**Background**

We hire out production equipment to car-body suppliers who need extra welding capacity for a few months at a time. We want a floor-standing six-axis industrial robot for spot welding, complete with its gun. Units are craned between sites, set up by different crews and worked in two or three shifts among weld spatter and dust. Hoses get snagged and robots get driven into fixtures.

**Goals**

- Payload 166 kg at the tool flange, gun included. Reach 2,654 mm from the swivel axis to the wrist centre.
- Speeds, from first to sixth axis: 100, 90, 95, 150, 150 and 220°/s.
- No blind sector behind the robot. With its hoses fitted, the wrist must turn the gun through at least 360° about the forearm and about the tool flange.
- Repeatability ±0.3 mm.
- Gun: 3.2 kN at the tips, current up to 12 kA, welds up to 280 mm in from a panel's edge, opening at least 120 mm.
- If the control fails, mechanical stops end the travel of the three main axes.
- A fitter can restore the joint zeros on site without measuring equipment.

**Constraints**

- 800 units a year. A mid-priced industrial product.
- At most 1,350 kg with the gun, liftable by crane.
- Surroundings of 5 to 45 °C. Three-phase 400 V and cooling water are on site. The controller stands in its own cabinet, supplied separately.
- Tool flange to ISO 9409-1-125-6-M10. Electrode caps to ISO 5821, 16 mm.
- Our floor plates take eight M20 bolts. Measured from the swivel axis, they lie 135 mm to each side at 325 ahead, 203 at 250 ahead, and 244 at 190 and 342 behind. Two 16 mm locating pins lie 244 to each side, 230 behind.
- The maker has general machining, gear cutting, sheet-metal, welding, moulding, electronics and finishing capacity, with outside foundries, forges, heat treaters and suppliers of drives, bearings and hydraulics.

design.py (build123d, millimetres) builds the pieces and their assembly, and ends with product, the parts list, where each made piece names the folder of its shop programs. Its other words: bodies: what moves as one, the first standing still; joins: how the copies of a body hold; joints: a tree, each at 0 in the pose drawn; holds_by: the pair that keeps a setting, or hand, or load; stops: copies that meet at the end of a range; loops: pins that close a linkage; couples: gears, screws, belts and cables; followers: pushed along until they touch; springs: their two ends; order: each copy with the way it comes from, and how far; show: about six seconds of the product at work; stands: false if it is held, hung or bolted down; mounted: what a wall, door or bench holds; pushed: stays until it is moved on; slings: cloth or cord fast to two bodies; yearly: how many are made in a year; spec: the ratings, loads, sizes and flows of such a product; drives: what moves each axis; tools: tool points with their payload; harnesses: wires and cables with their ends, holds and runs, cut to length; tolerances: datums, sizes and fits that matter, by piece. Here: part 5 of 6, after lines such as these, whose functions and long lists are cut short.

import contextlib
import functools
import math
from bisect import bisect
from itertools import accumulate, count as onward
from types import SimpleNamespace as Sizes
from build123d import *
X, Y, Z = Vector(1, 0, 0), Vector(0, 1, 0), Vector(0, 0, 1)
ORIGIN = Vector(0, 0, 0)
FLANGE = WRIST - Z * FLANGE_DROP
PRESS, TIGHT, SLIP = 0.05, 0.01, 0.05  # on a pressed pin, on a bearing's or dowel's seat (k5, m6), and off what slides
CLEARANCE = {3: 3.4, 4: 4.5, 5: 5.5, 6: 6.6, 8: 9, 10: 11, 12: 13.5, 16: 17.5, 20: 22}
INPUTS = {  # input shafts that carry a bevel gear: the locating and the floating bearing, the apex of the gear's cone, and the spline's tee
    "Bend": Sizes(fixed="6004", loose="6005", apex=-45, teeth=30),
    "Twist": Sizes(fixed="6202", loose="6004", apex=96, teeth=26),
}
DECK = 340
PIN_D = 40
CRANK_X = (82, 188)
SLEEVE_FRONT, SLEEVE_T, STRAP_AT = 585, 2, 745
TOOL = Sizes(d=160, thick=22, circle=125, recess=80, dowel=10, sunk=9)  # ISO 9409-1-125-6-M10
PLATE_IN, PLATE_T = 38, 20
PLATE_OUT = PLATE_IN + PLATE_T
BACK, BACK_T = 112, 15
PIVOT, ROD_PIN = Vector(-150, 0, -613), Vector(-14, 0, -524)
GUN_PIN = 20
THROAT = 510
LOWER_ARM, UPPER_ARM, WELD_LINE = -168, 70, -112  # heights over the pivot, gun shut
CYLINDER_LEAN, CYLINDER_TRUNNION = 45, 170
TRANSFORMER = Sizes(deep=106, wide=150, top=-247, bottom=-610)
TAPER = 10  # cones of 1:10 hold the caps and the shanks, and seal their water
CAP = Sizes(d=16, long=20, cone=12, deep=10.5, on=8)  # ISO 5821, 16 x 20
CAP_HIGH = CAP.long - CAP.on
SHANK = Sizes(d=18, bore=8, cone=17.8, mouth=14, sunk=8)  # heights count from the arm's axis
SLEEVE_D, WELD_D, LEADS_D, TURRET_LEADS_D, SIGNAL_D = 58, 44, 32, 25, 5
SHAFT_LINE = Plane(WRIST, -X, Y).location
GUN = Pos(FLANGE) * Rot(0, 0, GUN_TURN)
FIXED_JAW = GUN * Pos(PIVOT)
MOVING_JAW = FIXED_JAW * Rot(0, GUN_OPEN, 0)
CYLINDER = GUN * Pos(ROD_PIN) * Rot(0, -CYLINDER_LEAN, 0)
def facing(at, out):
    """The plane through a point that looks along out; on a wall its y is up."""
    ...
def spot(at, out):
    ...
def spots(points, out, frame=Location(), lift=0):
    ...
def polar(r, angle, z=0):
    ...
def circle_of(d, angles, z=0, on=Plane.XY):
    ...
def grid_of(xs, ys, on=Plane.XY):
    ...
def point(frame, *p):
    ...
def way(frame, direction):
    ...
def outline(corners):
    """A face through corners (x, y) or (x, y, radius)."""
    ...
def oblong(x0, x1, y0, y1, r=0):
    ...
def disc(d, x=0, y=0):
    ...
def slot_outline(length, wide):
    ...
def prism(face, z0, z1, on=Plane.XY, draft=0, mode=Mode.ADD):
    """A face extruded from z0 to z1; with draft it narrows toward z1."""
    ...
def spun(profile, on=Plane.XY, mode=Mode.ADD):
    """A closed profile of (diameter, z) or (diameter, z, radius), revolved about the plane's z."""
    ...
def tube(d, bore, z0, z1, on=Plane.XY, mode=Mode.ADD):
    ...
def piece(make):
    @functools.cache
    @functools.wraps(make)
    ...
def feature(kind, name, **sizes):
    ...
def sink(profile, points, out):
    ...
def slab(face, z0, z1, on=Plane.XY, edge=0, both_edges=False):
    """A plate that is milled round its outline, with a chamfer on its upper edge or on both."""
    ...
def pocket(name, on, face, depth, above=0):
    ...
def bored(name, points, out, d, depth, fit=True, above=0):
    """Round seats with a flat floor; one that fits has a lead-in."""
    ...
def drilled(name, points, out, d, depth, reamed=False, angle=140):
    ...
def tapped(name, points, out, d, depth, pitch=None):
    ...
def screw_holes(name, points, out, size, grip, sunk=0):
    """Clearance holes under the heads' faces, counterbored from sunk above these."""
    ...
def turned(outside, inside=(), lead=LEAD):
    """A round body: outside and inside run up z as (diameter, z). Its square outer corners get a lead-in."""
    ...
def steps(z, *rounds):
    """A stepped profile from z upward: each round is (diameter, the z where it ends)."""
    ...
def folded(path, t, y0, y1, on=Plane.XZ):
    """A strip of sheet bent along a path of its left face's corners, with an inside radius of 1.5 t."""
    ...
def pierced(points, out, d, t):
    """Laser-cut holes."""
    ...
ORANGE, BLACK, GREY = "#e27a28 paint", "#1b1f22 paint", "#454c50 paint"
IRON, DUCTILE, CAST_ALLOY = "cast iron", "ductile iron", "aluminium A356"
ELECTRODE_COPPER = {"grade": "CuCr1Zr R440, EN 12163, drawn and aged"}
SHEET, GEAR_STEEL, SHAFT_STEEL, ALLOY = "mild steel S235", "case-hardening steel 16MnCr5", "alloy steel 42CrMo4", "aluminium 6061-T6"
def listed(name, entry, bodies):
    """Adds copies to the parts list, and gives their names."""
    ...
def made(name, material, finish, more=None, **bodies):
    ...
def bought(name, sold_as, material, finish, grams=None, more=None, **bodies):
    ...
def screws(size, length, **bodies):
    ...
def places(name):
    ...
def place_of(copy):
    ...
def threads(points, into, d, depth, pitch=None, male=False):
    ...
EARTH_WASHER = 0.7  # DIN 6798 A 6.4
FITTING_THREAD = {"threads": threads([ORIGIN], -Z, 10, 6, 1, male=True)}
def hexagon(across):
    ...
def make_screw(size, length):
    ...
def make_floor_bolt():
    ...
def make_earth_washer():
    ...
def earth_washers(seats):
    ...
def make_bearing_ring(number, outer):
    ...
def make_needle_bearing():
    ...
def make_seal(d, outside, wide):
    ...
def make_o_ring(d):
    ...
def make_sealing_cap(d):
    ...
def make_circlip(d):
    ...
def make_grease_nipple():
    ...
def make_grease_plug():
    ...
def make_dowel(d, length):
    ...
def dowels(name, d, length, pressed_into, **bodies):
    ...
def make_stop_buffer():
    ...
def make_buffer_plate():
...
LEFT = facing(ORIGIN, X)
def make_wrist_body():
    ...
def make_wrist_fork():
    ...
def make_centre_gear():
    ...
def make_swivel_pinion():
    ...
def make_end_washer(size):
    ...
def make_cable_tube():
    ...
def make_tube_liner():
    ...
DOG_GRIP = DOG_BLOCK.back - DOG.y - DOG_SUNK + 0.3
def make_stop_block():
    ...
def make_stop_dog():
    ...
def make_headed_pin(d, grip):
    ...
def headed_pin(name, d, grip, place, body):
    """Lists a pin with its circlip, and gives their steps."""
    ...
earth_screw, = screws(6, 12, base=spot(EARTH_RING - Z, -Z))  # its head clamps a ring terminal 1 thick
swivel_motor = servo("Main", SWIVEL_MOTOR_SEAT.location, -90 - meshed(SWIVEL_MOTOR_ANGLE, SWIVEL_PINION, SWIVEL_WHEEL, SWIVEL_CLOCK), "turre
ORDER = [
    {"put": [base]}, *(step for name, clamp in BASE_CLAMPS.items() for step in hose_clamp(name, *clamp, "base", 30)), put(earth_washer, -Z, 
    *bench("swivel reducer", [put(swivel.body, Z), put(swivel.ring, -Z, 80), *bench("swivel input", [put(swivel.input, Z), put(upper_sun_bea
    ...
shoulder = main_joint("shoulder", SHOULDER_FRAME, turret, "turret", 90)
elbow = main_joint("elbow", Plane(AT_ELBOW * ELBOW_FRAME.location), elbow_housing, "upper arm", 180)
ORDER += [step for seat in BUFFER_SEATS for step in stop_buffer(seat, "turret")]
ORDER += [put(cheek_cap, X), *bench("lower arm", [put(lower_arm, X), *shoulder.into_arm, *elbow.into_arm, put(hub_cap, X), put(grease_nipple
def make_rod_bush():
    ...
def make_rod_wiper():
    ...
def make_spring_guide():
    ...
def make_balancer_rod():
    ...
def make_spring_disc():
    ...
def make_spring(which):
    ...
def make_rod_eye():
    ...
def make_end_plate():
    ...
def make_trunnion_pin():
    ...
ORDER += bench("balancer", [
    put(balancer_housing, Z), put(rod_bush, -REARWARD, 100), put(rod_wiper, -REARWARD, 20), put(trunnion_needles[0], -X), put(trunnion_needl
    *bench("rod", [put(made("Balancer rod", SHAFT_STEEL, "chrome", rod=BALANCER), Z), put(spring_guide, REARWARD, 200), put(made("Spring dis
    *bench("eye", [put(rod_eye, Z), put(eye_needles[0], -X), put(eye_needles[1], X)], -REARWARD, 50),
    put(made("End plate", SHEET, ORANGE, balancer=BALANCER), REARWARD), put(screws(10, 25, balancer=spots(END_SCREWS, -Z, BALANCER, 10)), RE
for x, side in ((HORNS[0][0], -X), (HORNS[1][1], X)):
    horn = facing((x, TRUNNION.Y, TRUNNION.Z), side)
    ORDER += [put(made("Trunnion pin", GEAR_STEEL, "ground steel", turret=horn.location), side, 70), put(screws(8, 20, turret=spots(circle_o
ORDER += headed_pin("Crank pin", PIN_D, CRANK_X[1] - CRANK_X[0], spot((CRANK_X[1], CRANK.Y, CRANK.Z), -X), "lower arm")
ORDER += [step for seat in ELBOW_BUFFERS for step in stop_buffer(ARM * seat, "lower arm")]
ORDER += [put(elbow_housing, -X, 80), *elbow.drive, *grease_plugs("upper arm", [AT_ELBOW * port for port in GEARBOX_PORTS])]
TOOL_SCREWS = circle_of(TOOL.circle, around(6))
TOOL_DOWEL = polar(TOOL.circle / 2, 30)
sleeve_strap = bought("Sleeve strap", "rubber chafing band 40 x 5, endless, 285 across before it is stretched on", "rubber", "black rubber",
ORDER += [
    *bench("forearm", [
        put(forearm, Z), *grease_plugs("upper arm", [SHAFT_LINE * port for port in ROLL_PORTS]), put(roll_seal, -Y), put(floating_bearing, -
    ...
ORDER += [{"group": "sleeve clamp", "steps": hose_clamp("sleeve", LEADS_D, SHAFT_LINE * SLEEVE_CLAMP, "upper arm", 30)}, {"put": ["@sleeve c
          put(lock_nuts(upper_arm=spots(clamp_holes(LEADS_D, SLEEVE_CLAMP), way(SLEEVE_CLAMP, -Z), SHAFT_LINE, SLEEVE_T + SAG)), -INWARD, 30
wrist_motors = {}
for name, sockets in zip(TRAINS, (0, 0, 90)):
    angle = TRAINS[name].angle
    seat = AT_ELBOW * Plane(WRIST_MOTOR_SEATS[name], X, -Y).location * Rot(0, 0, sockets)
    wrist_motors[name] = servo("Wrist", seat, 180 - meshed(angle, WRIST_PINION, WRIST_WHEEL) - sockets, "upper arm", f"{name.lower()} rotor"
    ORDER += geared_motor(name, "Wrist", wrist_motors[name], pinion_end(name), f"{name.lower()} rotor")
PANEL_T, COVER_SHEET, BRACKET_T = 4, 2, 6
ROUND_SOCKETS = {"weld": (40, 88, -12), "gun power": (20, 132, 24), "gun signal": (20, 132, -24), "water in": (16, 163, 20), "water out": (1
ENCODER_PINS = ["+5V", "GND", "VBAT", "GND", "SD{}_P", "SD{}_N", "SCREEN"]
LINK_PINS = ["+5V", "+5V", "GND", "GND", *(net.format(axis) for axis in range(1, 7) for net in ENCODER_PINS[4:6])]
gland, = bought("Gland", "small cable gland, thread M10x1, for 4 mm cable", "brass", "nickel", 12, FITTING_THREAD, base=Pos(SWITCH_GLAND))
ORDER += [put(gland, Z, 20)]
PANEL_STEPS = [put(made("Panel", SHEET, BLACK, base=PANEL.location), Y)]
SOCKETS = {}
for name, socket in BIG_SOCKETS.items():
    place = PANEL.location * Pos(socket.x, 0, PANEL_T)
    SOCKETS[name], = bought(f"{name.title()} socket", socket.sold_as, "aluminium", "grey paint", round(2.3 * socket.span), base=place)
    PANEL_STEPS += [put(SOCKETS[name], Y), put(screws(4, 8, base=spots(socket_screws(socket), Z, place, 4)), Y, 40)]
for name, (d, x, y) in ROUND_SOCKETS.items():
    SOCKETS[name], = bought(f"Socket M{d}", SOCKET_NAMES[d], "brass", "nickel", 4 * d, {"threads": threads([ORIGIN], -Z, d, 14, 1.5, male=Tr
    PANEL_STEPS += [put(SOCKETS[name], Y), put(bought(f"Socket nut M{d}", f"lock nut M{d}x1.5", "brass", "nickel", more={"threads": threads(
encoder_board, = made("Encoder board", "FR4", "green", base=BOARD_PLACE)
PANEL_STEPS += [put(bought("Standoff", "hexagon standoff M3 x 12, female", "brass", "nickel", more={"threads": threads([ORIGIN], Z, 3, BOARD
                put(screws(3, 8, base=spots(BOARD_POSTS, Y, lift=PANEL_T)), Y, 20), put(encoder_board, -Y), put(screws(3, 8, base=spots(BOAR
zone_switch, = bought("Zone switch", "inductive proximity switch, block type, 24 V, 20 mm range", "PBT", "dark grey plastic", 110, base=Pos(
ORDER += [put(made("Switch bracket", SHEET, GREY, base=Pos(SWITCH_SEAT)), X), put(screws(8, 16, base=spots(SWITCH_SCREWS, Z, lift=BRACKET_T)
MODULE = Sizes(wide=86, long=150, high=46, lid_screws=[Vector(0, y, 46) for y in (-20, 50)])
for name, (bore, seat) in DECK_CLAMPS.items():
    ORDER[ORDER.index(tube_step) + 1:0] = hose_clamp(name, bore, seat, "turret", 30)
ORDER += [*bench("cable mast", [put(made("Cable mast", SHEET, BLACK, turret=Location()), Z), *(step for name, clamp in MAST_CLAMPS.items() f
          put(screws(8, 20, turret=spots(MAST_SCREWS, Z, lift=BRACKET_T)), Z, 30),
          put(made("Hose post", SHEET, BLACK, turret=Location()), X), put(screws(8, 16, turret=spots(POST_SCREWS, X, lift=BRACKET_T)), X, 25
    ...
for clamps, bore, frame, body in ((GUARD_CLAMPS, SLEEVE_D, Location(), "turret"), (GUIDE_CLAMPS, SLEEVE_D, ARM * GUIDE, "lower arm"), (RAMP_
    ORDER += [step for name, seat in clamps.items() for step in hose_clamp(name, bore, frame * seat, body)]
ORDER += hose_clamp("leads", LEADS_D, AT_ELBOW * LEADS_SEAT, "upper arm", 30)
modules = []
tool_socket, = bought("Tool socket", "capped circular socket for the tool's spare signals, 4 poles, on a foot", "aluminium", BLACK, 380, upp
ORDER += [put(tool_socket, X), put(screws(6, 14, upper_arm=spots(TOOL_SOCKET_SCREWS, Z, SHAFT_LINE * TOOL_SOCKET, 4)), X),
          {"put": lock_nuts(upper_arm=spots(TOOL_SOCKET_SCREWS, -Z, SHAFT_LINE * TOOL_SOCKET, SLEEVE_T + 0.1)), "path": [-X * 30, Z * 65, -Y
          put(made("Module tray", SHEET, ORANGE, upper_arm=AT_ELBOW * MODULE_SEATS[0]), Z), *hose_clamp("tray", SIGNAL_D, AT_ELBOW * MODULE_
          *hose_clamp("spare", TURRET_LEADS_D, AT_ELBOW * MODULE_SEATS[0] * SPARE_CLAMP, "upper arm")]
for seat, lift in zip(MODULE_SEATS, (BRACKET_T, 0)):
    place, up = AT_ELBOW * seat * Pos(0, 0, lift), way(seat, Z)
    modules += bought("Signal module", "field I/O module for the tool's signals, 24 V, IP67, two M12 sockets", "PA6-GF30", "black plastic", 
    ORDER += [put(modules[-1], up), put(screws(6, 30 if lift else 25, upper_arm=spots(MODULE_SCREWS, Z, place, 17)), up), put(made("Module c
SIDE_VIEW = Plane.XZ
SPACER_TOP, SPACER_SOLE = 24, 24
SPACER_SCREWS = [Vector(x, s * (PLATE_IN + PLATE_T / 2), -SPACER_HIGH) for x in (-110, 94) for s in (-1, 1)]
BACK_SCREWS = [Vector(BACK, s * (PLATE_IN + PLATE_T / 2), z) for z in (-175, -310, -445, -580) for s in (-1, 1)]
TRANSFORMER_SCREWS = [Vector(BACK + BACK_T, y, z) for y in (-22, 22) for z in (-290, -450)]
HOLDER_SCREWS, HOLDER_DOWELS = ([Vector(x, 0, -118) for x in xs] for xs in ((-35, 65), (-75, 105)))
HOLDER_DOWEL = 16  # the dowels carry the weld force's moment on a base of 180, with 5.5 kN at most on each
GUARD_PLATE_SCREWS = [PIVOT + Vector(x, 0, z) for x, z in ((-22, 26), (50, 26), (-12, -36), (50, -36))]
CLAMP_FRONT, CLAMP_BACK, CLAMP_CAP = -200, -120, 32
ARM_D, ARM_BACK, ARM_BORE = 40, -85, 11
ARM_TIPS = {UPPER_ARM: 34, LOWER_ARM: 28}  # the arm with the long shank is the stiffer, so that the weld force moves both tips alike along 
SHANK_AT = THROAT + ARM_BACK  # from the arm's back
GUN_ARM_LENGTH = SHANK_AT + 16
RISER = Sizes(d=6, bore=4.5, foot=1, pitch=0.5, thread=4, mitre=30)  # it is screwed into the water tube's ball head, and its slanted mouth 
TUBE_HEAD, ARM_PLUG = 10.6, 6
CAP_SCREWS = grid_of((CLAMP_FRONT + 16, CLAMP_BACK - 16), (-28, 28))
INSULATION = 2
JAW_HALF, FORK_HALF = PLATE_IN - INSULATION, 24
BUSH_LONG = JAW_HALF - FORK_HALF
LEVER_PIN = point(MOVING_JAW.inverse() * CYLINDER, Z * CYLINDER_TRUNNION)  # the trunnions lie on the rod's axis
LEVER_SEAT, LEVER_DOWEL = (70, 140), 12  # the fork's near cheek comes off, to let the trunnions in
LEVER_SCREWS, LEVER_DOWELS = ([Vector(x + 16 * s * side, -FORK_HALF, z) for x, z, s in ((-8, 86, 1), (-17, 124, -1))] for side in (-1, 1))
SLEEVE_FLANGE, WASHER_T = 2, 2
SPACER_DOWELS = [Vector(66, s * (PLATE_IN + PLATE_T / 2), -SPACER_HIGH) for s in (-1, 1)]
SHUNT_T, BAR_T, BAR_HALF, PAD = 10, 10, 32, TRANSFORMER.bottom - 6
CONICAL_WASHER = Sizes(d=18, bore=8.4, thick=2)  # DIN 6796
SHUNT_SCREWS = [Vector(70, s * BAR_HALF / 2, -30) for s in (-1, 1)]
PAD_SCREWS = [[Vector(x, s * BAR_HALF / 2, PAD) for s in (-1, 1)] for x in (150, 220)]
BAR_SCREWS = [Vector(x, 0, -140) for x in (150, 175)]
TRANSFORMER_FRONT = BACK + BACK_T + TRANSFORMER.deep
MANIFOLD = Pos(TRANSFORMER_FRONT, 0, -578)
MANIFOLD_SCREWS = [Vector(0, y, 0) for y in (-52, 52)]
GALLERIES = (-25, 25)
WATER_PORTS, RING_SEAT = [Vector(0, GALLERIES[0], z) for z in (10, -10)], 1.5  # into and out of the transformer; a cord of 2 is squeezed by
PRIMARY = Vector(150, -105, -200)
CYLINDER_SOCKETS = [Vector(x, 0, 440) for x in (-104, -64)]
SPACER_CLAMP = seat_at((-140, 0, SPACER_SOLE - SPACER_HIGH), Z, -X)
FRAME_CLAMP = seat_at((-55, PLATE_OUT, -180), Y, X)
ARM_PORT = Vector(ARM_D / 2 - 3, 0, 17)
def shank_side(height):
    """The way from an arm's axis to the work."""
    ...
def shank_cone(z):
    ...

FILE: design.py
@piece
def make_gun_arm(height):
    n, side, top, floor = GUN_ARM_LENGTH, shank_side(height), ARM_TIPS[height] / 2 + 1, -SHANK.sunk - 1
    with BuildPart() as arm:
        turned([(ARM_D, 0), (ARM_D, n - 250), (ARM_TIPS[height], n - 5), (ARM_TIPS[height] - 8, n)])
        tube(ARM_BORE, 0, 0, n, mode=Mode.SUBTRACT)
        bored("shank seat", [Z * SHANK_AT], side, shank_cone(floor), -floor, fit=False, above=top)
        sink([(0, floor), (shank_cone(floor), floor), (shank_cone(top), top), (0, top)], [Z * SHANK_AT], side)
        feature("cone", "shank seat", points=[Z * SHANK_AT + side * top], out=side, d=shank_cone(top), depth=top - floor, taper=TAPER)
        tapped("water tube", [ORIGIN], -Z, 12, 8, 1)
        tapped("plug", [Z * n], Z, 12, ARM_PLUG + 1, 1)
        bored("return port", [ARM_PORT], X, 18, 0, fit=False, above=4)
        tapped("return port", [ARM_PORT], X, 10, 8, 1)
        drilled("return way", [ARM_PORT], X, 8, ARM_PORT.X)
    return arm.part


def shank_rise(height):
    return abs(height - WELD_LINE) - CAP_HIGH


@piece
def make_shank(height):
    foot, top, seated = -SHANK.sunk, shank_rise(height), 3 * TIGHT
    body = SHANK.mouth + (SHANK.d - SHANK.cone - seated) * TAPER
    nose = [(CAP.cone + seated - (z - top + CAP.on) / TAPER, z) for z in (top - CAP.on - 2, top)]  # 2 stay free under the cap, for the tool that twists it off
    with BuildPart() as shank:
        turned([(shank_cone(foot) + seated, foot), (SHANK.d, body), (SHANK.d, round(0.6 * top)), (CAP.d, nose[0][1]), *nose], lead=0.3)
        tube(SHANK.bore, 0, foot, top, mode=Mode.SUBTRACT)
        pocket("water way", facing(Z * foot, -Z), Pos(ARM_BORE / 2, 0) * slot_outline(2 * ARM_BORE, ARM_BORE), ARM_BORE / 2 + 1 - foot)  # open at the foot, so that the shank pulls off over its riser
    return shank.part


@piece
def make_riser(height):
    with BuildPart() as riser:
        tube(RISER.d, RISER.bore, RISER.foot, shank_rise(height) + RISER.d)
        split(bisect_by=Plane(Z * shank_rise(height), Y, Z.rotate(Axis.Y, -RISER.mitre)), keep=Keep.BOTTOM)  # it ends inside the cap
    return riser.part


@functools.cache
def make_electrode_cap():
    floor = CAP.deep - CAP.on
    with BuildPart() as cap:
        spun([(0, floor + 2), (CAP.cone - CAP.deep / TAPER, floor), (CAP.cone, -CAP.on), (CAP.d, -CAP.on), (CAP.d, CAP_HIGH, 6), (0, CAP_HIGH)])
    return cap.part


@functools.cache
def make_water_fitting():
    with BuildPart() as fitting:
        turned(steps(-6, (10, 0), (14, 18)), steps(-6, (6, 18)))
        prism(hexagon(14) - disc(8), 0, 6)
    return fitting.part


def riser_socket(height):
    return facing(-Z * SHANK_AT, -shank_side(height))


@functools.cache
def make_water_tube(height):
    with BuildPart() as pipe:
        spun([(0, -SHANK_AT), (7, -SHANK_AT), (7, -6), (12, -6), (12, 0), (17, 0), (17, 20, 2), (0, 20)])
        with Locations(-Z * SHANK_AT):
            Sphere(TUBE_HEAD / 2)
        spun([(0, -SHANK_AT - 2), *steps(-SHANK_AT - 2, (5, 6 - SHANK_AT), (6, 14.5)), (0, 14.5)], mode=Mode.SUBTRACT)
        spun([(0, 0), *steps(0, (RISER.bore, RISER.foot), (RISER.d, TUBE_HEAD)), (0, TUBE_HEAD)], riser_socket(height), Mode.SUBTRACT)
        tube(13, 0, 4, 22, facing(Z * 11, X))
        tube(6.5, 0, 0, 22, facing(Z * 11, X), Mode.SUBTRACT)
    return pipe.part


@functools.cache
def make_arm_plug():
    with BuildPart() as plug:
        turned(steps(-ARM_PLUG, (12, 0)))  # its taper is not drawn
        prism(hexagon(6), -3.5, 0, mode=Mode.SUBTRACT)
    return plug.part


@piece
def make_manifold():
    with BuildPart() as block:
        slab(oblong(-64, 64, -28, 28, 3), 0, 22, LEFT)
        screw_holes("screws", [p + X * 22 for p in MANIFOLD_SCREWS], X, 6, 22)
        bored("O-ring seats", WATER_PORTS, -X, 12, RING_SEAT, fit=False)
        drilled("transformer ports", WATER_PORTS, -X, 6, 10)
        drilled("return gallery", [Vector(11, GALLERIES[1], 28)], Z, 8, 50)
        for out in (Z, -Z):
            drilled("supply gallery", [Vector(11, GALLERIES[0], 28 * out.Z)], out, 8, 22)
            tapped("fittings", [Vector(11, y, 28 * out.Z) for y in GALLERIES], out, 10, 8, 1)
    return block.part


TRANSFORMER_THREADS = threads(TRANSFORMER_SCREWS, X, 10, 18) + threads(sum(PAD_SCREWS, []), Z, 8, 20) + threads([point(MANIFOLD, p) for p in MANIFOLD_SCREWS], -X, 6, 12)
CORE_ENDS = (-540, -316)
TRANSFORMER_PLUGS = [Vector(TRANSFORMER_FRONT, y, -290) for y in (-40, 40)]


@functools.cache
def make_transformer():
    t, x0, x1 = TRANSFORMER, BACK + BACK_T, TRANSFORMER_FRONT
    with BuildPart() as unit:
        prism(oblong(x0, x1, -t.wide / 2, t.wide / 2, 4), t.bottom, t.top)
        add(make_transformer_jacket(), mode=Mode.SUBTRACT)
        prism(oblong(PRIMARY.X + 14, x1 + 18, -132, -25, 4), t.top, -148)  # primary terminal box
        tube(46, 0, -14, 0, facing(PRIMARY, -X))
        for pad in PAD_SCREWS:
            prism(oblong(pad[0].X - 12, pad[0].X + 12, -BAR_HALF, BAR_HALF, 2), PAD, t.bottom)
        for hole in TRANSFORMER_THREADS:
            into = Vector(hole["to"]) - Vector(hole["from"])
            pierced([hole["from"]], -into.normalized(), hole["d"], into.length)
        pierced([point(MANIFOLD, p) for p in WATER_PORTS], X, 6, 12)
        tube(8, 0, -14, 14, Plane(point(MANIFOLD, -12, GALLERIES[0], 0)), Mode.SUBTRACT)
        pierced(TRANSFORMER_PLUGS, X, 16, 8)
        for out in (-Y, Y):
            pierced([Vector(x, out.Y * t.wide / 2, TRANSFORMER_PLUGS[0].Z) for x in (x0 + 24, x1 - 28)], out, 10, 14)  # spare mounting holes
        pierced(grid_of((-100, -56), (-225, -172), LEFT.offset(x1 + 18)), X, 9, 4)
    return unit.part


@functools.cache
def make_transformer_jacket():
    x0, half = BACK + BACK_T + 4, TRANSFORMER.wide / 2
    with BuildPart() as jacket:
        prism(outline([(x0, -half), (TRANSFORMER_FRONT, -half, 4), (TRANSFORMER_FRONT, half, 4), (x0, half)]), *CORE_ENDS)
        prism(oblong(x0, TRANSFORMER_FRONT - 4, 4 - half, half - 4), *CORE_ENDS, mode=Mode.SUBTRACT)
    return jacket.part


@functools.cache
def make_transformer_plug():
    with BuildPart() as plug:
        turned(steps(-8, (16, 0), (22, 6)), lead=1)
    return plug.part


@functools.cache
def make_shunt():
    jaw = GUN.inverse() * MOVING_JAW
    tail = [point(jaw, x, 0, -30) for x in (56, 112)]
    with BuildPart() as shunt:
        folded([*((p.X, p.Z) for p in tail), (-20, -696), (84, -696), (124, PAD), (166, PAD)], SHUNT_T, -BAR_HALF, BAR_HALF)
        pierced(PAD_SCREWS[0], Z, CLEARANCE[8], SHUNT_T)
        pierced([point(jaw, p) for p in SHUNT_SCREWS], way(jaw, Z), CLEARANCE[8], SHUNT_T)
    return shunt.part


@piece
def make_conductor():
    low = PIVOT.Z + BAR_SCREWS[0].Z
    with BuildPart() as bar:
        folded([(-14, low), (172, low), (172, PAD), (234, PAD)], BAR_T, -BAR_HALF, BAR_HALF)
        pierced([PIVOT + p for p in BAR_SCREWS], Z, CLEARANCE[8], BAR_T)
        pierced(PAD_SCREWS[1], Z, CLEARANCE[8], BAR_T)
    return bar.part


@piece
def make_insulating_bush():
    with BuildPart() as bush:
        turned(steps(-BUSH_LONG, (26 + 2 * PRESS, 0), (36, 1.8)), steps(-BUSH_LONG, (GUN_PIN + 0.15, 1.8)))  # the bore closes by 0.1 as the bush is pressed in
    return bush.part


@functools.cache
def make_gun_cylinder():
    with BuildPart() as unit:
        prism(oblong(-22, 22, -22, 22, 4), 138, 212)
        for out in (-Y, Y):
            spun([(0, 0), (GUN_PIN, 0), (GUN_PIN, JAW_HALF - 1), (GUN_PIN - 2, JAW_HALF), (0, JAW_HALF)], facing(Z * CYLINDER_TRUNNION, out))
        prism(motor_outline(78, 22), 212, 335)
        prism(oblong(-37, 37, -37, 37, 8), 335, 398)
        prism(outline([(-128, -43, 12), (-40, -43), (38, -38, 12), (38, 38, 12), (-40, 43), (-128, 43, 12)]), 398, 428)  # belt housing
        prism(Pos(-85, 0) * motor_outline(86, 22), 278, 398)
        for p, d in zip(CYLINDER_SOCKETS, (26, 20)):
            tube(d, 0, -12, 0, Plane(p))
        tube(22.2, 0, 130, 330, mode=Mode.SUBTRACT)
    return unit.part


@functools.cache
def make_gun_cylinder_rod():
    with BuildPart() as rod:
        tube(22, 0, 14, 325)
        tube(38, 0, 0.2 - PLATE_IN, PLATE_IN - 0.2, SIDE_VIEW)
        pierced([-Y * PLATE_IN], -Y, GUN_PIN, 2 * PLATE_IN)
    return rod.part


@functools.cache
def make_conical_washer():
    with BuildPart() as washer:
        tube(CONICAL_WASHER.d, CONICAL_WASHER.bore, 0, CONICAL_WASHER.thick)  # as it lies pressed flat
    return washer.part


def contact_screws(points, frame, grip, body):
    """Steps that bolt up a joint of the weld current from below."""
    w, side = CONICAL_WASHER, way(frame, -Z)
    washers = bought("Conical washer", f"conical washer DIN 6796, {w.bore} x {w.d} x {w.thick}", "spring steel", "zinc steel", **{body: spots(points, -Z, frame, grip)})
    return [put(washers, side, 10), put(screws(8, 30, **{body: spots(points, -Z, frame, grip + w.thick)}), side, 35)]


def water_fittings(**bodies):
    return bought("Water fitting", "push-in fitting M10x1 with captive sealing ring, for 10 mm hose", "brass", "brass", 14, FITTING_THREAD, **bodies)


def electrode(name, jaw, height, body):
    """An arm with its shank and cap, clamped into its holder. Water runs out through the tube and the riser into the cap, and back round them."""
    level = jaw * Pos(0, 0, height)
    toward = level * Rot(180 * (height > 0), 0, 0)
    ahead, inward, near = way(jaw, -X), way(toward, Z), way(jaw, -Y)
    along, upright = level * Plane(X * ARM_BACK, -Y, -X).location, toward * Pos(-THROAT, 0, 0)
    arm, = made(f"{name} gun arm", "copper", "#5a5654 paint", ELECTRODE_COPPER, **{body: along})
    shank, = made(f"{name} shank", "copper", "copper", ELECTRODE_COPPER, **{body: upright})
    riser, = made(f"{name} riser", "brass C260", "brass", {"threads": threads([Z * RISER.foot], Z, RISER.d, RISER.thread, RISER.pitch, male=True)}, **{body: upright})
    tip = bought("Electrode cap", "electrode cap to ISO 5821, type F, 16 x 20, cone 1:10, CuCr1Zr", "copper", "copper", **{body: upright * Pos(0, 0, shank_rise(height))})
    cap = made("Clamp cap", ALLOY, GREY, **{body: toward * Rot(180, 0, 0)})
    socket = riser_socket(height)
    feed_threads = threads([ORIGIN], -Z, 12, 6, 1, male=True) + threads([socket.offset(RISER.foot).origin], socket.z_dir, RISER.d, RISER.thread, RISER.pitch)
    feed, = bought(f"{name} water tube", "electrode cooling tube 7 x 0.5 with tapped ball head; it turns with its elbow in a sealed gland M12x1", "brass", "brass", 80, {"threads": feed_threads}, **{body: along * Rot(180, 0, 0)})
    plug = bought("Arm plug", "taper plug M12x1, brass, hexagon socket 6, with sealant on its thread", "brass", "brass", 5, {"threads": threads([ORIGIN], -Z, 12, ARM_PLUG, 1, male=True)}, **{body: along * Pos(0, 0, GUN_ARM_LENGTH)})
    drain, = water_fittings(**{body: along * spot(ARM_PORT, X)})
    join("press", shank, arm)
    join("press", tip, shank)
    WATER[f"{name} in"] = {"on": feed, "by": "fitting", "at": point(along, 22, 0, -11), "out": near}
    WATER[f"{name} out"] = {"on": drain, "by": "fitting", "at": point(along, ARM_PORT + X * 18), "out": near}
    return [*bench(f"{name} electrode", [put(arm, ahead), put(plug, ahead, 15), put(feed, -ahead, 450), put(riser, inward, 30), put(shank, inward, 190), put(tip, inward, 15), put(drain, near, 20)], -inward, 40),
            put(cap, -inward, 25), put(screws(8, 50, **{body: spots(CAP_SCREWS, -Z, toward, CLAMP_CAP)}), -inward, 52)]


WATER = {}
AHEAD, NEAR = way(GUN, -X), way(GUN, -Y)
SIDES = ((-1, NEAR), (1, -NEAR))
side_plates = made("Side plate", ALLOY, "#8fa096 paint", gun=[GUN * Pos(0, s * (PLATE_IN + PLATE_T / 2), 0) for s, _ in SIDES])
moving_holder, = made("Moving holder", ALLOY, GREY, jaw=MOVING_JAW)
fixed_holder, = made("Fixed holder", ALLOY, GREY, gun=FIXED_JAW)  # both poles are insulated from the frame; a resistor in the transformer earths the secondary
gun_spacer, = made("Gun spacer", DUCTILE, GREY, gun=GUN)
bushes = made("Insulating bush", "phenolic laminate", "brown plastic", jaw=[MOVING_JAW * spot(at + Y * (s * y), Y * (s * k)) for at, y, k in ((ORIGIN, JAW_HALF, 1), (LEVER_PIN, FORK_HALF, -1)) for s, _ in SIDES])
TRANSFORMER_NAME = "welding transformer with rectifier, 1 kHz, 500 V, 90 kVA, water cooled, with thermostat and earthing resistor"
transformer, = bought("Transformer", TRANSFORMER_NAME, "aluminium", "#e8e6e2 paint", 21000, {"threads": TRANSFORMER_THREADS}, gun=GUN)
jacket, = bought("Transformer jacket", TRANSFORMER_NAME, "steel", "#f2b226 paint", 2000, gun=GUN)
transformer_plugs = bought("Transformer plug", TRANSFORMER_NAME, "PA6", "black plastic", gun=spots(TRANSFORMER_PLUGS, X, GUN))
CYLINDER_NAME = "servo cylinder for welding guns, on trunnions, ball screw, 1.5 kW motor with brake and encoder, 14 kN, stroke 100"
gun_cylinder, = bought("Gun cylinder", CYLINDER_NAME, "aluminium", BLACK, 10500, cylinder=CYLINDER)
cylinder_rod, = bought("Gun cylinder rod", CYLINDER_NAME, "steel", "steel", 1500, cylinder_rod=CYLINDER)
lever_cheek, = made("Lever cheek", ALLOY, GREY, jaw=MOVING_JAW)
dowel = dowels("Tool", TOOL.dowel, 20, gun_spacer, gun=GUN * Pos(TOOL_DOWEL - Z * 10))
bush_steps = [put(c, way(place_of(c), Z), 16) for c in bushes]
join("press", bushes[:2] + bushes[3:], moving_holder)
join("press", bushes[2], lever_cheek)
FRAME_STEPS, HOLDER_STEPS = [], []
for (s, side), plate, top in zip(SIDES, side_plates, SPACER_DOWELS):
    sleeves = made("Dowel sleeve", "phenolic laminate", "brown plastic", gun=spots(HOLDER_DOWELS, Y * s, FIXED_JAW, PLATE_IN))
    join("press", sleeves, plate)
    FRAME_STEPS += [put(sleeves, side, 25), put(dowels("Frame", TOOL.dowel, 30, plate, gun=GUN * Pos(top - Z * 18)), Z, 25)]
    HOLDER_STEPS += [
        put(made("Insulating plate", "phenolic laminate", "brown plastic", gun=FIXED_JAW * Pos(0, s * (JAW_HALF + INSULATION / 2), 0)), -Z, 80),
        put(dowels("Holder", HOLDER_DOWEL, 50, fixed_holder, gun=spots(HOLDER_DOWELS, Y * s, FIXED_JAW, PLATE_OUT - 50)), side),
        put(bought("Screw sleeve", "flanged insulating sleeve for M10, 14 x 20, laminate", "phenolic laminate", "brown plastic", gun=spots(HOLDER_SCREWS, Y * s, FIXED_JAW, PLATE_OUT)), side, 25),
        put(listed("Washer", {"bought": "ISO7089 M10"}, {"gun": spots(HOLDER_SCREWS, Y * s, FIXED_JAW, PLATE_OUT + SLEEVE_FLANGE)}), side, 10),
        put(screws(10, 45, gun=spots(HOLDER_SCREWS, Y * s, FIXED_JAW, PLATE_OUT + SLEEVE_FLANGE + WASHER_T)), side)]
GUN_STEPS = [
    put(made("Back plate", ALLOY, "#8fa096 paint", gun=GUN), Z), put(side_plates, AHEAD), put(screws(8, 25, gun=spots(BACK_SCREWS, X, GUN, 6.5)), -AHEAD),
    *FRAME_STEPS, put([transformer, jacket, *transformer_plugs], -AHEAD), put(screws(10, 30, gun=spots(TRANSFORMER_SCREWS, -X, GUN, BACK_T)), AHEAD),
    *bench("moving holder", [put(moving_holder, Z), *bush_steps[:2], bush_steps[3], put(dowels("Lever", LEVER_DOWEL, 30, moving_holder, jaw=spots(LEVER_DOWELS, -Y, MOVING_JAW, -18)), NEAR, 25), put([gun_cylinder, cylinder_rod], NEAR, 90),
                             *bench("lever cheek", [put(lever_cheek, NEAR), bush_steps[2]], NEAR, 20), put(screws(10, 30, jaw=spots(LEVER_SCREWS, -Y, MOVING_JAW, BUSH_LONG)), NEAR, 35)], AHEAD, 260),
    *(step for at in (ROD_PIN, PIVOT) for step in headed_pin("Gun pin", GUN_PIN, 2 * PLATE_OUT, GUN * spot(at - Y * PLATE_OUT, Y), "gun")),
    put(bought("Shunt", f"flexible shunt of copper braid, {2 * BAR_HALF} x {SHUNT_T}, with pressed, silver plated ends", "copper", "copper", 1660, gun=GUN), -Z),
    *contact_screws(PAD_SCREWS[0], GUN, SHUNT_T, "gun"), *contact_screws(SHUNT_SCREWS, MOVING_JAW, SHUNT_T, "jaw"),
    put(fixed_holder, -Z, 90), *HOLDER_STEPS,
    put(made("Conductor", "copper", "silver", gun=GUN), -AHEAD, 80), *contact_screws(PAD_SCREWS[1], GUN, BAR_T, "gun"), *contact_screws(BAR_SCREWS, FIXED_JAW, BAR_T, "gun"),
    *electrode("Upper", MOVING_JAW, UPPER_ARM, "jaw"), *electrode("Lower", FIXED_JAW, LOWER_ARM, "gun"),
    *bench("manifold", [put(made("Manifold", "brass C360", "nickel", gun=GUN * MANIFOLD), -AHEAD),
                        put(bought("O-ring 8", "ORING 8x2", "rubber NBR", "black rubber", gun=spots(WATER_PORTS, X, GUN * MANIFOLD, RING_SEAT / 2)), AHEAD, 10)], -AHEAD, 60),
    put(screws(6, 30, gun=spots(MANIFOLD_SCREWS, X, GUN * MANIFOLD, 22)), -AHEAD)]
for s, side in SIDES:
    GUN_STEPS += [put(made("Pivot guard", SHEET, GREY, gun=GUN * Pos(0, s * (PLATE_OUT + PANEL_T / 2), 0)), side), put(screws(6, 16, gun=spots(GUARD_PLATE_SCREWS, Y * s, GUN, PLATE_OUT + PANEL_T)), side, 25)]
for name, y, out in (("supply", GALLERIES[0], Z), ("return", GALLERIES[1], Z), ("to arms", GALLERIES[0], -Z), ("from arms", GALLERIES[1], -Z)):
    port = GUN * MANIFOLD * spot(Vector(11, y, 0) + out * 28, out)
    WATER[name] = {"on": water_fittings(gun=port)[0], "by": "fitting", "at": point(port, 0, 0, 18), "out": out}
    GUN_STEPS += [put(WATER[name]["on"], out, 20)]
GUN_STEPS += hose_clamp("frame", WELD_D, GUN * FRAME_CLAMP, "gun", 30)
ORDER += [*bench("spacer", [put(gun_spacer, Z), put(dowel, Z, 20), *hose_clamp("spacer", WELD_D, GUN * SPACER_CLAMP, "gun", 30)], -Z, 30), put(screws(10, 35, gun=spots(TOOL_SCREWS, -Z, GUN, SPACER_TOP)), -Z, 140),
          *bench("gun", GUN_STEPS, -Z, 40), *put_round(screws(10, 45, gun=spots(SPACER_SCREWS, Z, GUN, SPACER_SOLE)), Z, 115, FLANGE)]

# The panel is wired while it stands off the base, and closed last. Serrated washers earth it through its coat; the cell is changed through the left hand hole.
ORDER += [*bench("panel", PANEL_STEPS, Y, 60), put(earth_washers(spots(grid_of(*PANEL_SCREWS, PANEL), Y, lift=PANEL_T)), Y, 10), put(screws(6, 12, base=spots(grid_of(*PANEL_SCREWS, PANEL), Y, lift=PANEL_T + EARTH_WASHER)), Y, 20)]
for port in BASE_PORTS:
    ORDER += [put(made("Port cover", SHEET, GREY, base=port.location), port.z_dir), put(screws(6, 10, base=spots(grid_of(*PORT_SCREWS, port), port.z_dir, lift=COVER_SHEET)), port.z_dir, 20)]
ORDER += [put(made("Cable pan", SHEET, GREY, base=Location()), -Z), put(screws(6, 10, base=spots(PAN_SCREWS, -Z, lift=COVER_SHEET)), -Z, 20)]


# ======== Wiring. The drives stand in the controller's cabinet; its cables end at the base's panel.
# Rails: 400 V three-phase from one drive an axis (axes 1 to 3: 15 A at rated torque, 40 A peak; axes 4 to 6 and the gun: 6 A, 16 A peak); 24 V for the brakes (1 A each, one output an axis);
#   24 V, 1 A for the signal modules and the zone switch; 5 V, 0.5 A for the encoders; 3.6 V from the board's cell for their turn counters;
#   500 V, 1 kHz from the weld inverter (180 A in pulses, 58 A thermal).
# Motor harness: power socket > six motors with their brakes; six encoders > encoder board > link > signal socket; both signal modules and the zone switch > signal socket.
# Weld harness: weld socket > transformer; gun power socket > gun motor and brake; gun encoder and thermostat > gun signal socket; water to and from the manifold.
# Each rail has its breaker or fuse in the cabinet; the cell has a diode and 100 ohms on the board.
# The power socket's leading contact earths its housing, the panel and the base, and the weld socket's the panel and the transformer; each motor has an earth core to its drive as well.
# The motor cables' screens lie in the power socket's clamps and in the shells of their plugs; the encoder cables' drain wires go through the board and its posts to the panel.
# The stop buttons on cabinet and pendant open the drives' contactors and the brakes' 24 V, and all seven brakes close by their springs.
def end_at(copy, by, mouth, **more):
    return {"on": copy, "by": by, "at": mouth.position, "out": way(mouth, Z), **more}


def panel_end(name, by, depth, **more):
    return end_at("Panel-1", by, place_of(SOCKETS[name]) * Rot(180, 0, 0) * Pos(0, 0, depth), drawn=SOCKETS[name], fitted_in_place=True, **more)


def holds(*names, **breakouts):
    return {**{name: HOLDS[name] for name in names}, **{name.replace("_", " "): {"at": at, "along": along} for name, (at, along) in breakouts.items()}}


def covered(cover, *via):
    return {"via": via, "cover": cover}


def cable(kind, d, start, end, pins, cores, end_pins=None):
    """A cable whose cores (net, colour, amps) start at the given pins, and end on end_pins, or on 1 onward."""
    return {"kind": kind, "d": d, "from": start, "to": end, "cores": [[net, str(a), str(b), colour, amps] for a, b, (net, colour, amps) in zip(pins, end_pins or onward(1), cores)]}


def power_cable(axis, start, pins):
    size, d, amps = (4, 13, 15) if axis <= 3 else (1.5, 10, 6)
    cores = [(f"U{axis}", "brown", amps), (f"V{axis}", "black", amps), (f"W{axis}", "grey", amps), ("PE", "green-yellow", 0), (f"BRAKE{axis}", "red 0.5 mm2", 1), ("BRAKE_0V", "blue 0.5 mm2", 1)]
    return cable(f"6x{size} screened {TORSION}", d, start, f"power {axis}", pins, cores, MOTOR_PINS)


def encoder_cable(axis, start):
    colours = ("red", "black", "orange", "brown", "blue", "violet", "grey")
    return cable(f"7x0.25 screened {TORSION}, twisted pairs and drain wire", 6, start, f"encoder {axis}", onward(1), [(net.format(axis), colour, 0.1) for net, colour in zip(ENCODER_PINS, colours)])


def signal_cable(start, end, first, a, b):
    return cable(f"4x0.25 screened {TORSION}, twisted pairs", SIGNAL_D, start, end, onward(first), [("+24V", "brown", 0.5), (a, "white", 0.05), ("0V", "blue", 0.5), (b, "black", 0.05)])


def hose(start, end, colour):
    return {"kind": f"{colour} PU hose 10x7.5", "d": 10, "from": start, "to": end}


def gun_points(*points):
    return [point(GUN, *p) for p in points]


def arch(x, y, clamp):
    """The way up the cable tube at x, y, and over in a half circle to a clamp on the mast."""
    start, end = Vector(x, y, MAST.high), HOLDS[clamp]["at"]
    half = (start - end) / 2
    return [(x, y, DECK), *(end + half * (1 + p.X) + Z * (half.length * p.Y) for p in circle_of(2, (0, 45, 90, 135))), clamp]


def module_end(k, x):
    return end_at(modules[k], "M12 4", place_of(modules[k]) * spot((x, MODULE.long / 2 + 10, 22), Y), keyed="A and B coding")


def water_link(start, end, length, *points):
    return {"name": f"Water {start}", "ends": {start: WATER[start], end: WATER[end]}, "runs": [[start, length, *gun_points(*points), end]], "cables": [hose(start, end, "white")]}


AXES = dict(enumerate((swivel_motor, shoulder.motor, elbow.motor, *wrist_motors.values()), 1))
PLUGS = (("power", "M23 6"), ("encoder", "M17 7"))
MOTOR_PINS = (1, 2, 6, "PE", 4, 5)  # U, V, W, earth and brake on the M23 insert of 5 poles and leading earth
SENSOR_PINS = (1, 3, 4)  # plus, 0 V and output on an M8 plug, IEC 60947-5-2
TORSION = "torsion robot cable"  # each bundle makes a loop in the base and an arch over the deck, so that axis 1 twists it by 130 degrees a metre at most
WELD_PINS = {"mm2": 25, "amps": 150}
SILVER, DARK = "white sleeve 57", "sleeve 43"
HARNESSES = [
    {"name": "Motor", "after": "@gun",
     "ends": {"power": panel_end("power", "heavy-duty 37", 12, amps=40), "signal": panel_end("signal", "heavy-duty 42", 12, amps=10),
              "earth": {"on": earth_screw, "by": "ring M6", "at": EARTH_RING, "out": Y, "row": -Z}, "link": {"board": encoder_board, "ref": "J7"},
              **{f"board {axis}": {"board": encoder_board, "ref": f"J{axis}", "keyed": "numbered sleeves"} for axis in AXES},
              **{f"{kind} {axis}": end_at(copy, by, m.place * mouth.location, keyed="numbered sleeves") for axis, m in AXES.items() for (kind, by), copy, mouth in zip(PLUGS, (m.frame, m.encoder), motor_sockets(m.sizes))},
              "top module": module_end(0, 22), "lower module": module_end(1, 22), "zone": end_at(zone_switch, "M8 3", spot(SWITCH_SEAT + Vector(-4, -20, 84), -Y), fitted_in_place=True)},
     "holds": {**holds("base motor", "base turret", "mast motor", "mast turret", "deck motor", "guard low", "guard high", "motor low", "motor high", "motor ramp", "leads", "tray",
                       base_fan=((16, 238, 84), Y), turret_fan=(HOLDS["mast turret"]["at"] - Z * 70, -Z), elbow_fan=((-190, -410, 1907), Y)),
               "gland": {"by": gland, "at": SWITCH_GLAND + Z * 8, "along": Z}},
     "runs": [["power", 120, "base fan"], ["power", 295, (95, 255, 85), "earth"], ["signal", 115, "base fan"], *([f"board {axis}", 135 + 20 * ((axis - 1) % 3), "base fan"] for axis in AXES), ["link", 125, (50, 290, 110), "signal"],
              ["zone", 125, "gland", 830, (240, -140, 50), (150, -110, 45), (135, 0, 30), (120, 200, 28), (20, 270, 40), "signal"],
              ["base fan", 118, "base turret"], ["base fan", 117, "base motor"],
              covered("braid", "base turret", 1550, (-55, 55, 80), (-85, -20, 85), (-45, -95, 88), (40, -95, 88), (80, -20, 70), (60, 55, 30), (10, 70, 40), (-2, 21, 130), *arch(-6, 21, "mast turret"), 71, "turret fan"),
              ["turret fan", 560, (-250, 75, 400), (-330, 120, 375), (-370, 140, 440), (-325, 150, 495), "power 1"], ["turret fan", 500, (-250, 65, 440), (-315, 100, 420), (-345, 115, 480), (-300, 120, 535), "encoder 1"],
              ["turret fan", 550, (-243, 0, 400), (-240, -160, 362), (-205, -280, 420), "power 2"], ["turret fan", 560, (-248, 0, 410), (-250, -150, 375), (-230, -275, 450), "encoder 2"],
              covered("braid", "base motor", 1440, (95, 45, 65), (145, -45, 40), (105, -135, 28), (30, -100, 30), (19, -12, 130), *arch(10, -8, "mast motor")),
              covered("braid", "mast motor", 660, (-228, -32, 460), (-140, -60, 372), (0, -76, 360), (110, -10, 364), "deck motor", 235, (320, 85, 385), "guard low"),
              covered("sleeve 57", "guard low", 500, (361, 310, 415), (361, 370, 520), (361, 315, 628), "guard high"),
              covered(SILVER, "guard high", 910, (355, 60, 585), (330, -110, 490), (295, -228, 660), "motor low", 380, "motor high", 1167, (410, -215, 1570), (420, -215, 1747), (360, -260, 1947), (240, -440, 2087), "motor ramp"),
              covered("braid", "motor ramp", 430, (-60, -600, 2197), (-165, -590, 2092), "leads", 146, "elbow fan"),
              ["elbow fan", 550, (-110, -70, 1807), "power 3"], ["elbow fan", 465, (-125, -120, 1827), "encoder 3"], ["elbow fan", 415, (-140, -140, 1967), "power 4"], ["elbow fan", 380, (-125, -140, 1912), "encoder 4"],
              ["elbow fan", 580, (-60, -90, 1967), "power 5"], ["elbow fan", 550, (-50, -100, 1902), "encoder 5"], ["elbow fan", 485, (-100, -120, 2012), "power 6"], ["elbow fan", 525, (-100, -120, 2057), "encoder 6"],
              ["elbow fan", 745, (-130, -60, 2057), (0, 10, 2167), "tray", 235, "top module"], ["elbow fan", 320, (-250, -370, 1867), (-260, -470, 1827), "lower module"]],
     "wires": [["PE", "power.PE", "earth.1", "10 mm2 flex green-yellow"],
               *([net, f"link.{pin}", f"signal.{pin}", "AWG24 " + {"+5V": "red", "GND": "black"}.get(net, "white"), 0.3] for pin, net in enumerate(LINK_PINS, 1))],
     "cables": [*(power_cable(axis, "power", [*range(4 * axis - 3, 4 * axis + 1), 23 + 2 * axis, 24 + 2 * axis]) for axis in AXES), *(encoder_cable(axis, f"board {axis}") for axis in AXES),
                signal_cable("signal", "top module", 17, "BUS1_H", "BUS1_L"), signal_cable("signal", "lower module", 21, "BUS2_H", "BUS2_L"),
                cable("3x0.25 cable", 4, "signal", "zone", onward(25), [("+24V", "brown", 0.05), ("0V", "blue", 0.05), ("ZONE", "black", 0.01)], SENSOR_PINS)]},
    {"name": "Weld", "after": "@gun",
     "ends": {"weld": panel_end("weld", "M40 3", 14, **WELD_PINS), "gun power": panel_end("gun power", "M23 6", 14), "gun signal": panel_end("gun signal", "M23 9", 14),
              **{name: end_at(SOCKETS[name], "fitting", place_of(SOCKETS[name]) * Rot(180, 0, 0) * Pos(0, 0, 14)) for name in ("water in", "water out")},
              "primary": end_at(transformer, "M40 3", GUN * spot(PRIMARY, -X), **WELD_PINS), "thermostat": end_at(transformer, "lead", GUN * Pos(190, 40, TRANSFORMER.top)),
              **{f"{kind} 7": end_at(gun_cylinder, by, CYLINDER * Pos(mouth)) for (kind, by), mouth in zip(PLUGS, CYLINDER_SOCKETS)}, "supply": WATER["supply"], "return": WATER["return"]},
     "holds": holds("base weld", "mast weld", "deck weld", "post", "weld low", "weld middle", "weld high", "weld ramp", "sleeve", "roll", "fork", "spacer", "frame",
                    base_fan=((-86, 190, 85), Y), motor_fan=(point(GUN, -215, 0, -64), AHEAD), gun_fan=(point(GUN, 40, 100, -180), -AHEAD)),
     "runs": [*([end, length, "base fan"] for end, length in zip(ROUND_SOCKETS, (150, 175, 165, 185, 185))), ["base fan", 61, "base weld"],
              covered("braid", "base weld", 1380, (-115, 45, 65), (-150, -45, 40), (-105, -135, 28), (-30, -100, 30), (-17, -14, 130), *arch(-22, -14, "mast weld")),
              covered("braid", "mast weld", 610, (-228, -100, 460), (-140, -110, 372), (0, -114, 360), (110, -98, 364), "deck weld"),
              covered("grey braid", "deck weld", 320, (255, -265, 372), "post"),
              covered(SILVER, "post", 550, (295, -335, 700), "weld low", 156, "weld middle", 146, "weld high", 1167, (405, -310, 1640), (385, -315, 1817), (290, -440, 2007), "weld ramp"),
              covered("grey spiral", "weld ramp", 390, (-30, -700, 2182), (-110, -712, 2077), "sleeve", 790, (-20, -740, 1867), (95, -790, 1912), (70, -900, 1887), "roll"),
              covered(DARK, "roll", 780, (135, -1160, 2052), (170, -1340, 2077), (170, -1510, 2082), "fork", 860, (180, -1590, 1807), *gun_points((235, 0, -66), (150, 0, -68), (0, 0, -62)), "spacer", 76, "motor fan", 430, *gun_points((-290, 45, -125), (-210, 90, -180)), "frame", 96, "gun fan"),
              ["motor fan", 490, *gun_points((-400, 0, -100), (-475, 0, -185)), "power 7"], ["motor fan", 415, *gun_points((-370, -12, -105), (-430, -6, -175)), "encoder 7"],
              covered("ties", "gun fan", 1165, *gun_points((200, 120, -210), (300, 30, -290), (315, -55, -420), (265, -100, -525), (160, -105, -490), (40, -105, -350), (-10, -105, -250)), "primary"),
              ["gun fan", 220, *gun_points((160, 85, -185)), "thermostat"],
              ["gun fan", 600, *gun_points((230, 85, -205), (285, -10, -330)), "supply"], ["gun fan", 540, *gun_points((225, 100, -240), (275, 60, -360)), "return"]],
     "cables": [*({"kind": f"1x25 {TORSION}, 600 V", "d": 11, "from": "weld", "to": "primary", "cores": [core]} for core in (["WELD_U", "1", "1", "black", 58], ["WELD_V", "2", "2", "brown", 58], ["PE", "PE", "PE", "green-yellow", 0])),
                power_cable(7, "gun power", MOTOR_PINS), encoder_cable(7, "gun signal"),
                cable(f"2x0.5 {TORSION}", 5, "gun signal", "thermostat", onward(8), [("+24V", "brown", 0.05), ("HOT", "blue", 0.05)]), hose("water in", "supply", "blue"), hose("water out", "return", "red")]},
    {"name": "Tool signals", "ends": {"module": module_end(1, -22), "socket": end_at(tool_socket, "lead", place_of(tool_socket) * spot((0, 32, 34), Y))},
     "holds": {"band": {"by": "tape", "on": sleeve_strap[0], "at": point(SHAFT_LINE, polar(155, 250, STRAP_AT)), "along": way(SHAFT_LINE, polar(1, 340))}},
     "runs": [["socket", 245, point(SHAFT_LINE, polar(162, 205, STRAP_AT)), "band", 535, (-150, -740, 1829), (-220, -590, 1824), "module"]], "cables": [signal_cable("module", "socket", 1, "TOOL_IN", "TOOL_OUT")]},
    water_link("to arms", "Lower in", 695, (200, -80, -770), (20, -130, -820), (-170, -110, -790)),
    water_link("Lower out", "Upper in", 380, (-110, -130, -720), (-80, -130, -590)),
    water_link("Upper out", "from arms", 860, (-170, -130, -505), (0, -120, -560), (70, -100, -740), (200, -70, -800), (260, 10, -730)),
]

if __name__ == "__main__":
    assembly = Compound(children=[
        *[place * make_base() for place in places("Base")],  # Base
        *[place * make_turret() for place in places("Turret")],  # Turret
        *[place * make_floor_bolt() for place in places("Floor bolt")],  # Floor bolt
        *[place * make_earth_washer() for place in places("Earth washer")],  # Earth washer
        *[place * make_screw(6, 12) for place in places("Screw M6x12")],  # Screw M6x12
        *[place * make_reducer_case("Swivel") for place in places("Swivel reducer case")],  # Swivel reducer case
        *[place * make_reducer_bearing("Swivel") for place in places("Swivel reducer bearing")],  # Swivel reducer bearing
        *[place * make_reducer_carrier("Swivel") for place in places("Swivel reducer carrier")],  # Swivel reducer carrier
        *[place * make_reducer_disc("Swivel") for place in places("Swivel reducer disc")],  # Swivel reducer disc
        *[place * make_reducer_crank("Swivel") for place in places("Swivel reducer crank")],  # Swivel reducer crank
        *[place * make_reducer_input("Swivel") for place in places("Swivel reducer input")],  # Swivel reducer input
        *[place * make_o_ring(377) for place in places("O-ring 377")],  # O-ring 377
        *[place * make_bearing_ring("6828", True) for place in places("Bearing 6828 outer")],  # Bearing 6828 outer
        *[place * make_bearing_ring("6828", False) for place in places("Bearing 6828 inner")],  # Bearing 6828 inner
        *[place * make_bearing_ring("6820", True) for place in places("Bearing 6820 outer")],  # Bearing 6820 outer
        *[place * make_bearing_ring("6820", False) for place in places("Bearing 6820 inner")],  # Bearing 6820 inner
        *[place * make_motor_frame("Main") for place in places("Main motor frame")],  # Main motor frame
        *[place * make_motor_stator("Main") for place in places("Main motor stator")],  # Main motor stator
        *[place * make_motor_rotor("Main") for place in places("Main motor rotor")],  # Main motor rotor
        *[place * make_motor_brake("Main") for place in places("Main motor brake")],  # Main motor brake
        *[place * make_motor_encoder("Main") for place in places("Main motor encoder")],  # Main motor encoder
        *[place * make_screw(12, 35) for place in places("Screw M12x35")],  # Screw M12x35
        *[place * make_cable_tube() for place in places("Cable tube")],  # Cable tube
        *[place * make_tube_liner() for place in places("Tube liner")],  # Tube liner
        *[place * make_seal(100, 120, 12) for place in places("Seal 100x120x12")],  # Seal 100x120x12
        *[place * make_dowel(DOG_DOWEL, 50) for place in places("Stop dowel")],  # Stop dowel
        *[place * make_stop_block() for place in places("Stop block")],  # Stop block
        *[place * make_stop_dog() for place in places("Stop dog")],  # Stop dog
        *[place * make_headed_pin(DOG.pin, DOG_GRIP) for place in places("Dog pin")],  # Dog pin
        *[place * make_circlip(15) for place in places("Circlip 15")],  # Circlip 15
        *[place * make_screw(16, 45) for place in places("Screw M16x45")],  # Screw M16x45
        *[place * make_hose_clamp(32) for place in places("Hose clamp 32")],  # Hose clamp 32
        *[place * make_screw(6, 30) for place in places("Screw M6x30")],  # Screw M6x30
        *[place * make_hose_clamp(25) for place in places("Hose clamp 25")],  # Hose clamp 25
        *[place * make_centre_gear() for place in places("Centre gear")],  # Centre gear
        *[place * make_screw(8, 30) for place in places("Screw M8x30")],  # Screw M8x30
        *[place * make_screw(12, 50) for place in places("Screw M12x50")],  # Screw M12x50
        *[place * make_screw(16, 70) for place in places("Screw M16x70")],  # Screw M16x70
        *[place * make_swivel_pinion() for place in places("Swivel pinion")],  # Swivel pinion
        *[place * make_end_washer("Main") for place in places("Main end washer")],  # Main end washer
        *[place * make_screw(8, 20) for place in places("Screw M8x20")],  # Screw M8x20
        *[place * make_grease_nipple() for place in places("Grease nipple")],  # Grease nipple
        *[place * make_grease_plug() for place in places("Grease plug")],  # Grease plug
        *[place * make_lower_arm() for place in places("Lower arm")],  # Lower arm
        *[place * make_elbow_housing() for place in places("Elbow housing")],  # Elbow housing
        *[place * make_reducer_case("Main") for place in places("Main reducer case")],  # Main reducer case
        *[place * make_reducer_bearing("Main") for place in places("Main reducer bearing")],  # Main reducer bearing
        *[place * make_reducer_carrier("Main") for place in places("Main reducer carrier")],  # Main reducer carrier
        *[place * make_reducer_disc("Main") for place in places("Main reducer disc")],  # Main reducer disc
        *[place * make_reducer_crank("Main") for place in places("Main reducer crank")],  # Main reducer crank
        *[place * make_reducer_input("Main") for place in places("Main reducer input")],  # Main reducer input
        *[place * make_o_ring(281) for place in places("O-ring 281")],  # O-ring 281
        *[place * make_seal(50, 72, 8) for place in places("Seal 50x72x8")],  # Seal 50x72x8
        *[place * make_screw(12, 40) for place in places("Screw M12x40")],  # Screw M12x40
        *[place * make_screw(16, 40) for place in places("Screw M16x40")],  # Screw M16x40
        *[place * make_sealing_cap(90) for place in places("Sealing cap 90")],  # Sealing cap 90
        *[place * make_sealing_cap(68) for place in places("Sealing cap 68")],  # Sealing cap 68
        *[place * make_stop_buffer() for place in places("Stop buffer")],  # Stop buffer
        *[place * make_buffer_plate() for place in places("Buffer plate")],  # Buffer plate
        *[place * make_screw(6, 16) for place in places("Screw M6x16")],  # Screw M6x16
        *[place * make_balancer_housing() for place in places("Balancer housing")],  # Balancer housing
        *[place * make_rod_bush() for place in places("Rod bush")],  # Rod bush
        *[place * make_rod_wiper() for place in places("Rod wiper")],  # Rod wiper
        *[place * make_spring_guide() for place in places("Spring guide")],  # Spring guide
        *[place * make_needle_bearing() for place in places("Needle bearing")],  # Needle bearing
        *[place * make_rod_eye() for place in places("Rod eye")],  # Rod eye
        *[place * make_spring("outer") for place in places("Outer spring")],  # Outer spring
        *[place * make_spring("middle") for place in places("Middle spring")],  # Middle spring
        *[place * make_spring("inner") for place in places("Inner spring")],  # Inner spring
        *[place * make_balancer_rod() for place in places("Balancer rod")],  # Balancer rod
        *[place * make_spring_disc() for place in places("Spring disc")],  # Spring disc
        *[place * make_end_plate() for place in places("End plate")],  # End plate
        *[place * make_screw(10, 25) for place in places("Screw M10x25")],  # Screw M10x25
        *[place * make_trunnion_pin() for place in places("Trunnion pin")],  # Trunnion pin
        *[place * make_headed_pin(PIN_D, CRANK_X[1] - CRANK_X[0]) for place in places("Crank pin")],  # Crank pin
        *[place * make_circlip(40) for place in places("Circlip 40")],  # Circlip 40
        *[place * make_forearm() for place in places("Forearm")],  # Forearm
        *[place * make_wrist_body() for place in places("Wrist body")],  # Wrist body
        *[place * make_wrist_fork() for place in places("Wrist fork")],  # Wrist fork
        *[place * make_reducer_case("Roll") for place in places("Roll reducer case")],  # Roll reducer case
        *[place * make_reducer_bearing("Roll") for place in places("Roll reducer bearing")],  # Roll reducer bearing
        *[place * make_reducer_carrier("Roll") for place in places("Roll reducer carrier")],  # Roll reducer carrier
        *[place * make_reducer_disc("Roll") for place in places("Roll reducer disc")],  # Roll reducer disc
        *[place * make_reducer_crank("Roll") for place in places("Roll reducer crank")],  # Roll reducer crank
        *[place * make_reducer_input("Roll") for place in places("Roll reducer input")],  # Roll reducer input
        *[place * make_o_ring(167) for place in places("O-ring 167")],  # O-ring 167
        *[place * make_reducer_case("Bend") for place in places("Bend reducer case")],  # Bend reducer case
        *[place * make_reducer_bearing("Bend") for place in places("Bend reducer bearing")],  # Bend reducer bearing
        *[place * make_reducer_carrier("Bend") for place in places("Bend reducer carrier")],  # Bend reducer carrier
        *[place * make_reducer_disc("Bend") for place in places("Bend reducer disc")],  # Bend reducer disc
        *[place * make_reducer_crank("Bend") for place in places("Bend reducer crank")],  # Bend reducer crank
        *[place * make_bearing_ring(INPUTS["Bend"].loose, True) for place in places("Bend reducer outer ring")],  # Bend reducer outer ring
        *[place * make_bearing_ring(INPUTS["Bend"].loose, False) for place in places("Bend reducer inner ring")],  # Bend reducer inner ring
        *[place * make_reducer_input("Bend") for place in places("Bend reducer input")],  # Bend reducer input
        *[place * make_reducer_case("Twist") for place in places("Twist reducer case")],  # Twist reducer case
        *[place * make_reducer_bearing("Twist") for place in places("Twist reducer bearing")],  # Twist reducer bearing
        *[place * make_reducer_carrier("Twist") for place in places("Twist reducer carrier")],  # Twist reducer carrier
        *[place * make_reducer_disc("Twist") for place in places("Twist reducer disc")],  # Twist reducer disc
        *[place * make_reducer_crank("Twist") for place in places("Twist reducer crank")],  # Twist reducer crank
        *[place * make_bearing_ring(INPUTS["Twist"].loose, True) for place in places("Twist reducer outer ring")],  # Twist reducer outer ring
        *[place * make_bearing_ring(INPUTS["Twist"].loose, False) for place in places("Twist reducer inner ring")],  # Twist reducer inner ring
        *[place * make_reducer_input("Twist") for place in places("Twist reducer input")],  # Twist reducer input
        *[place * make_o_ring(129) for place in places("O-ring 129")],  # O-ring 129
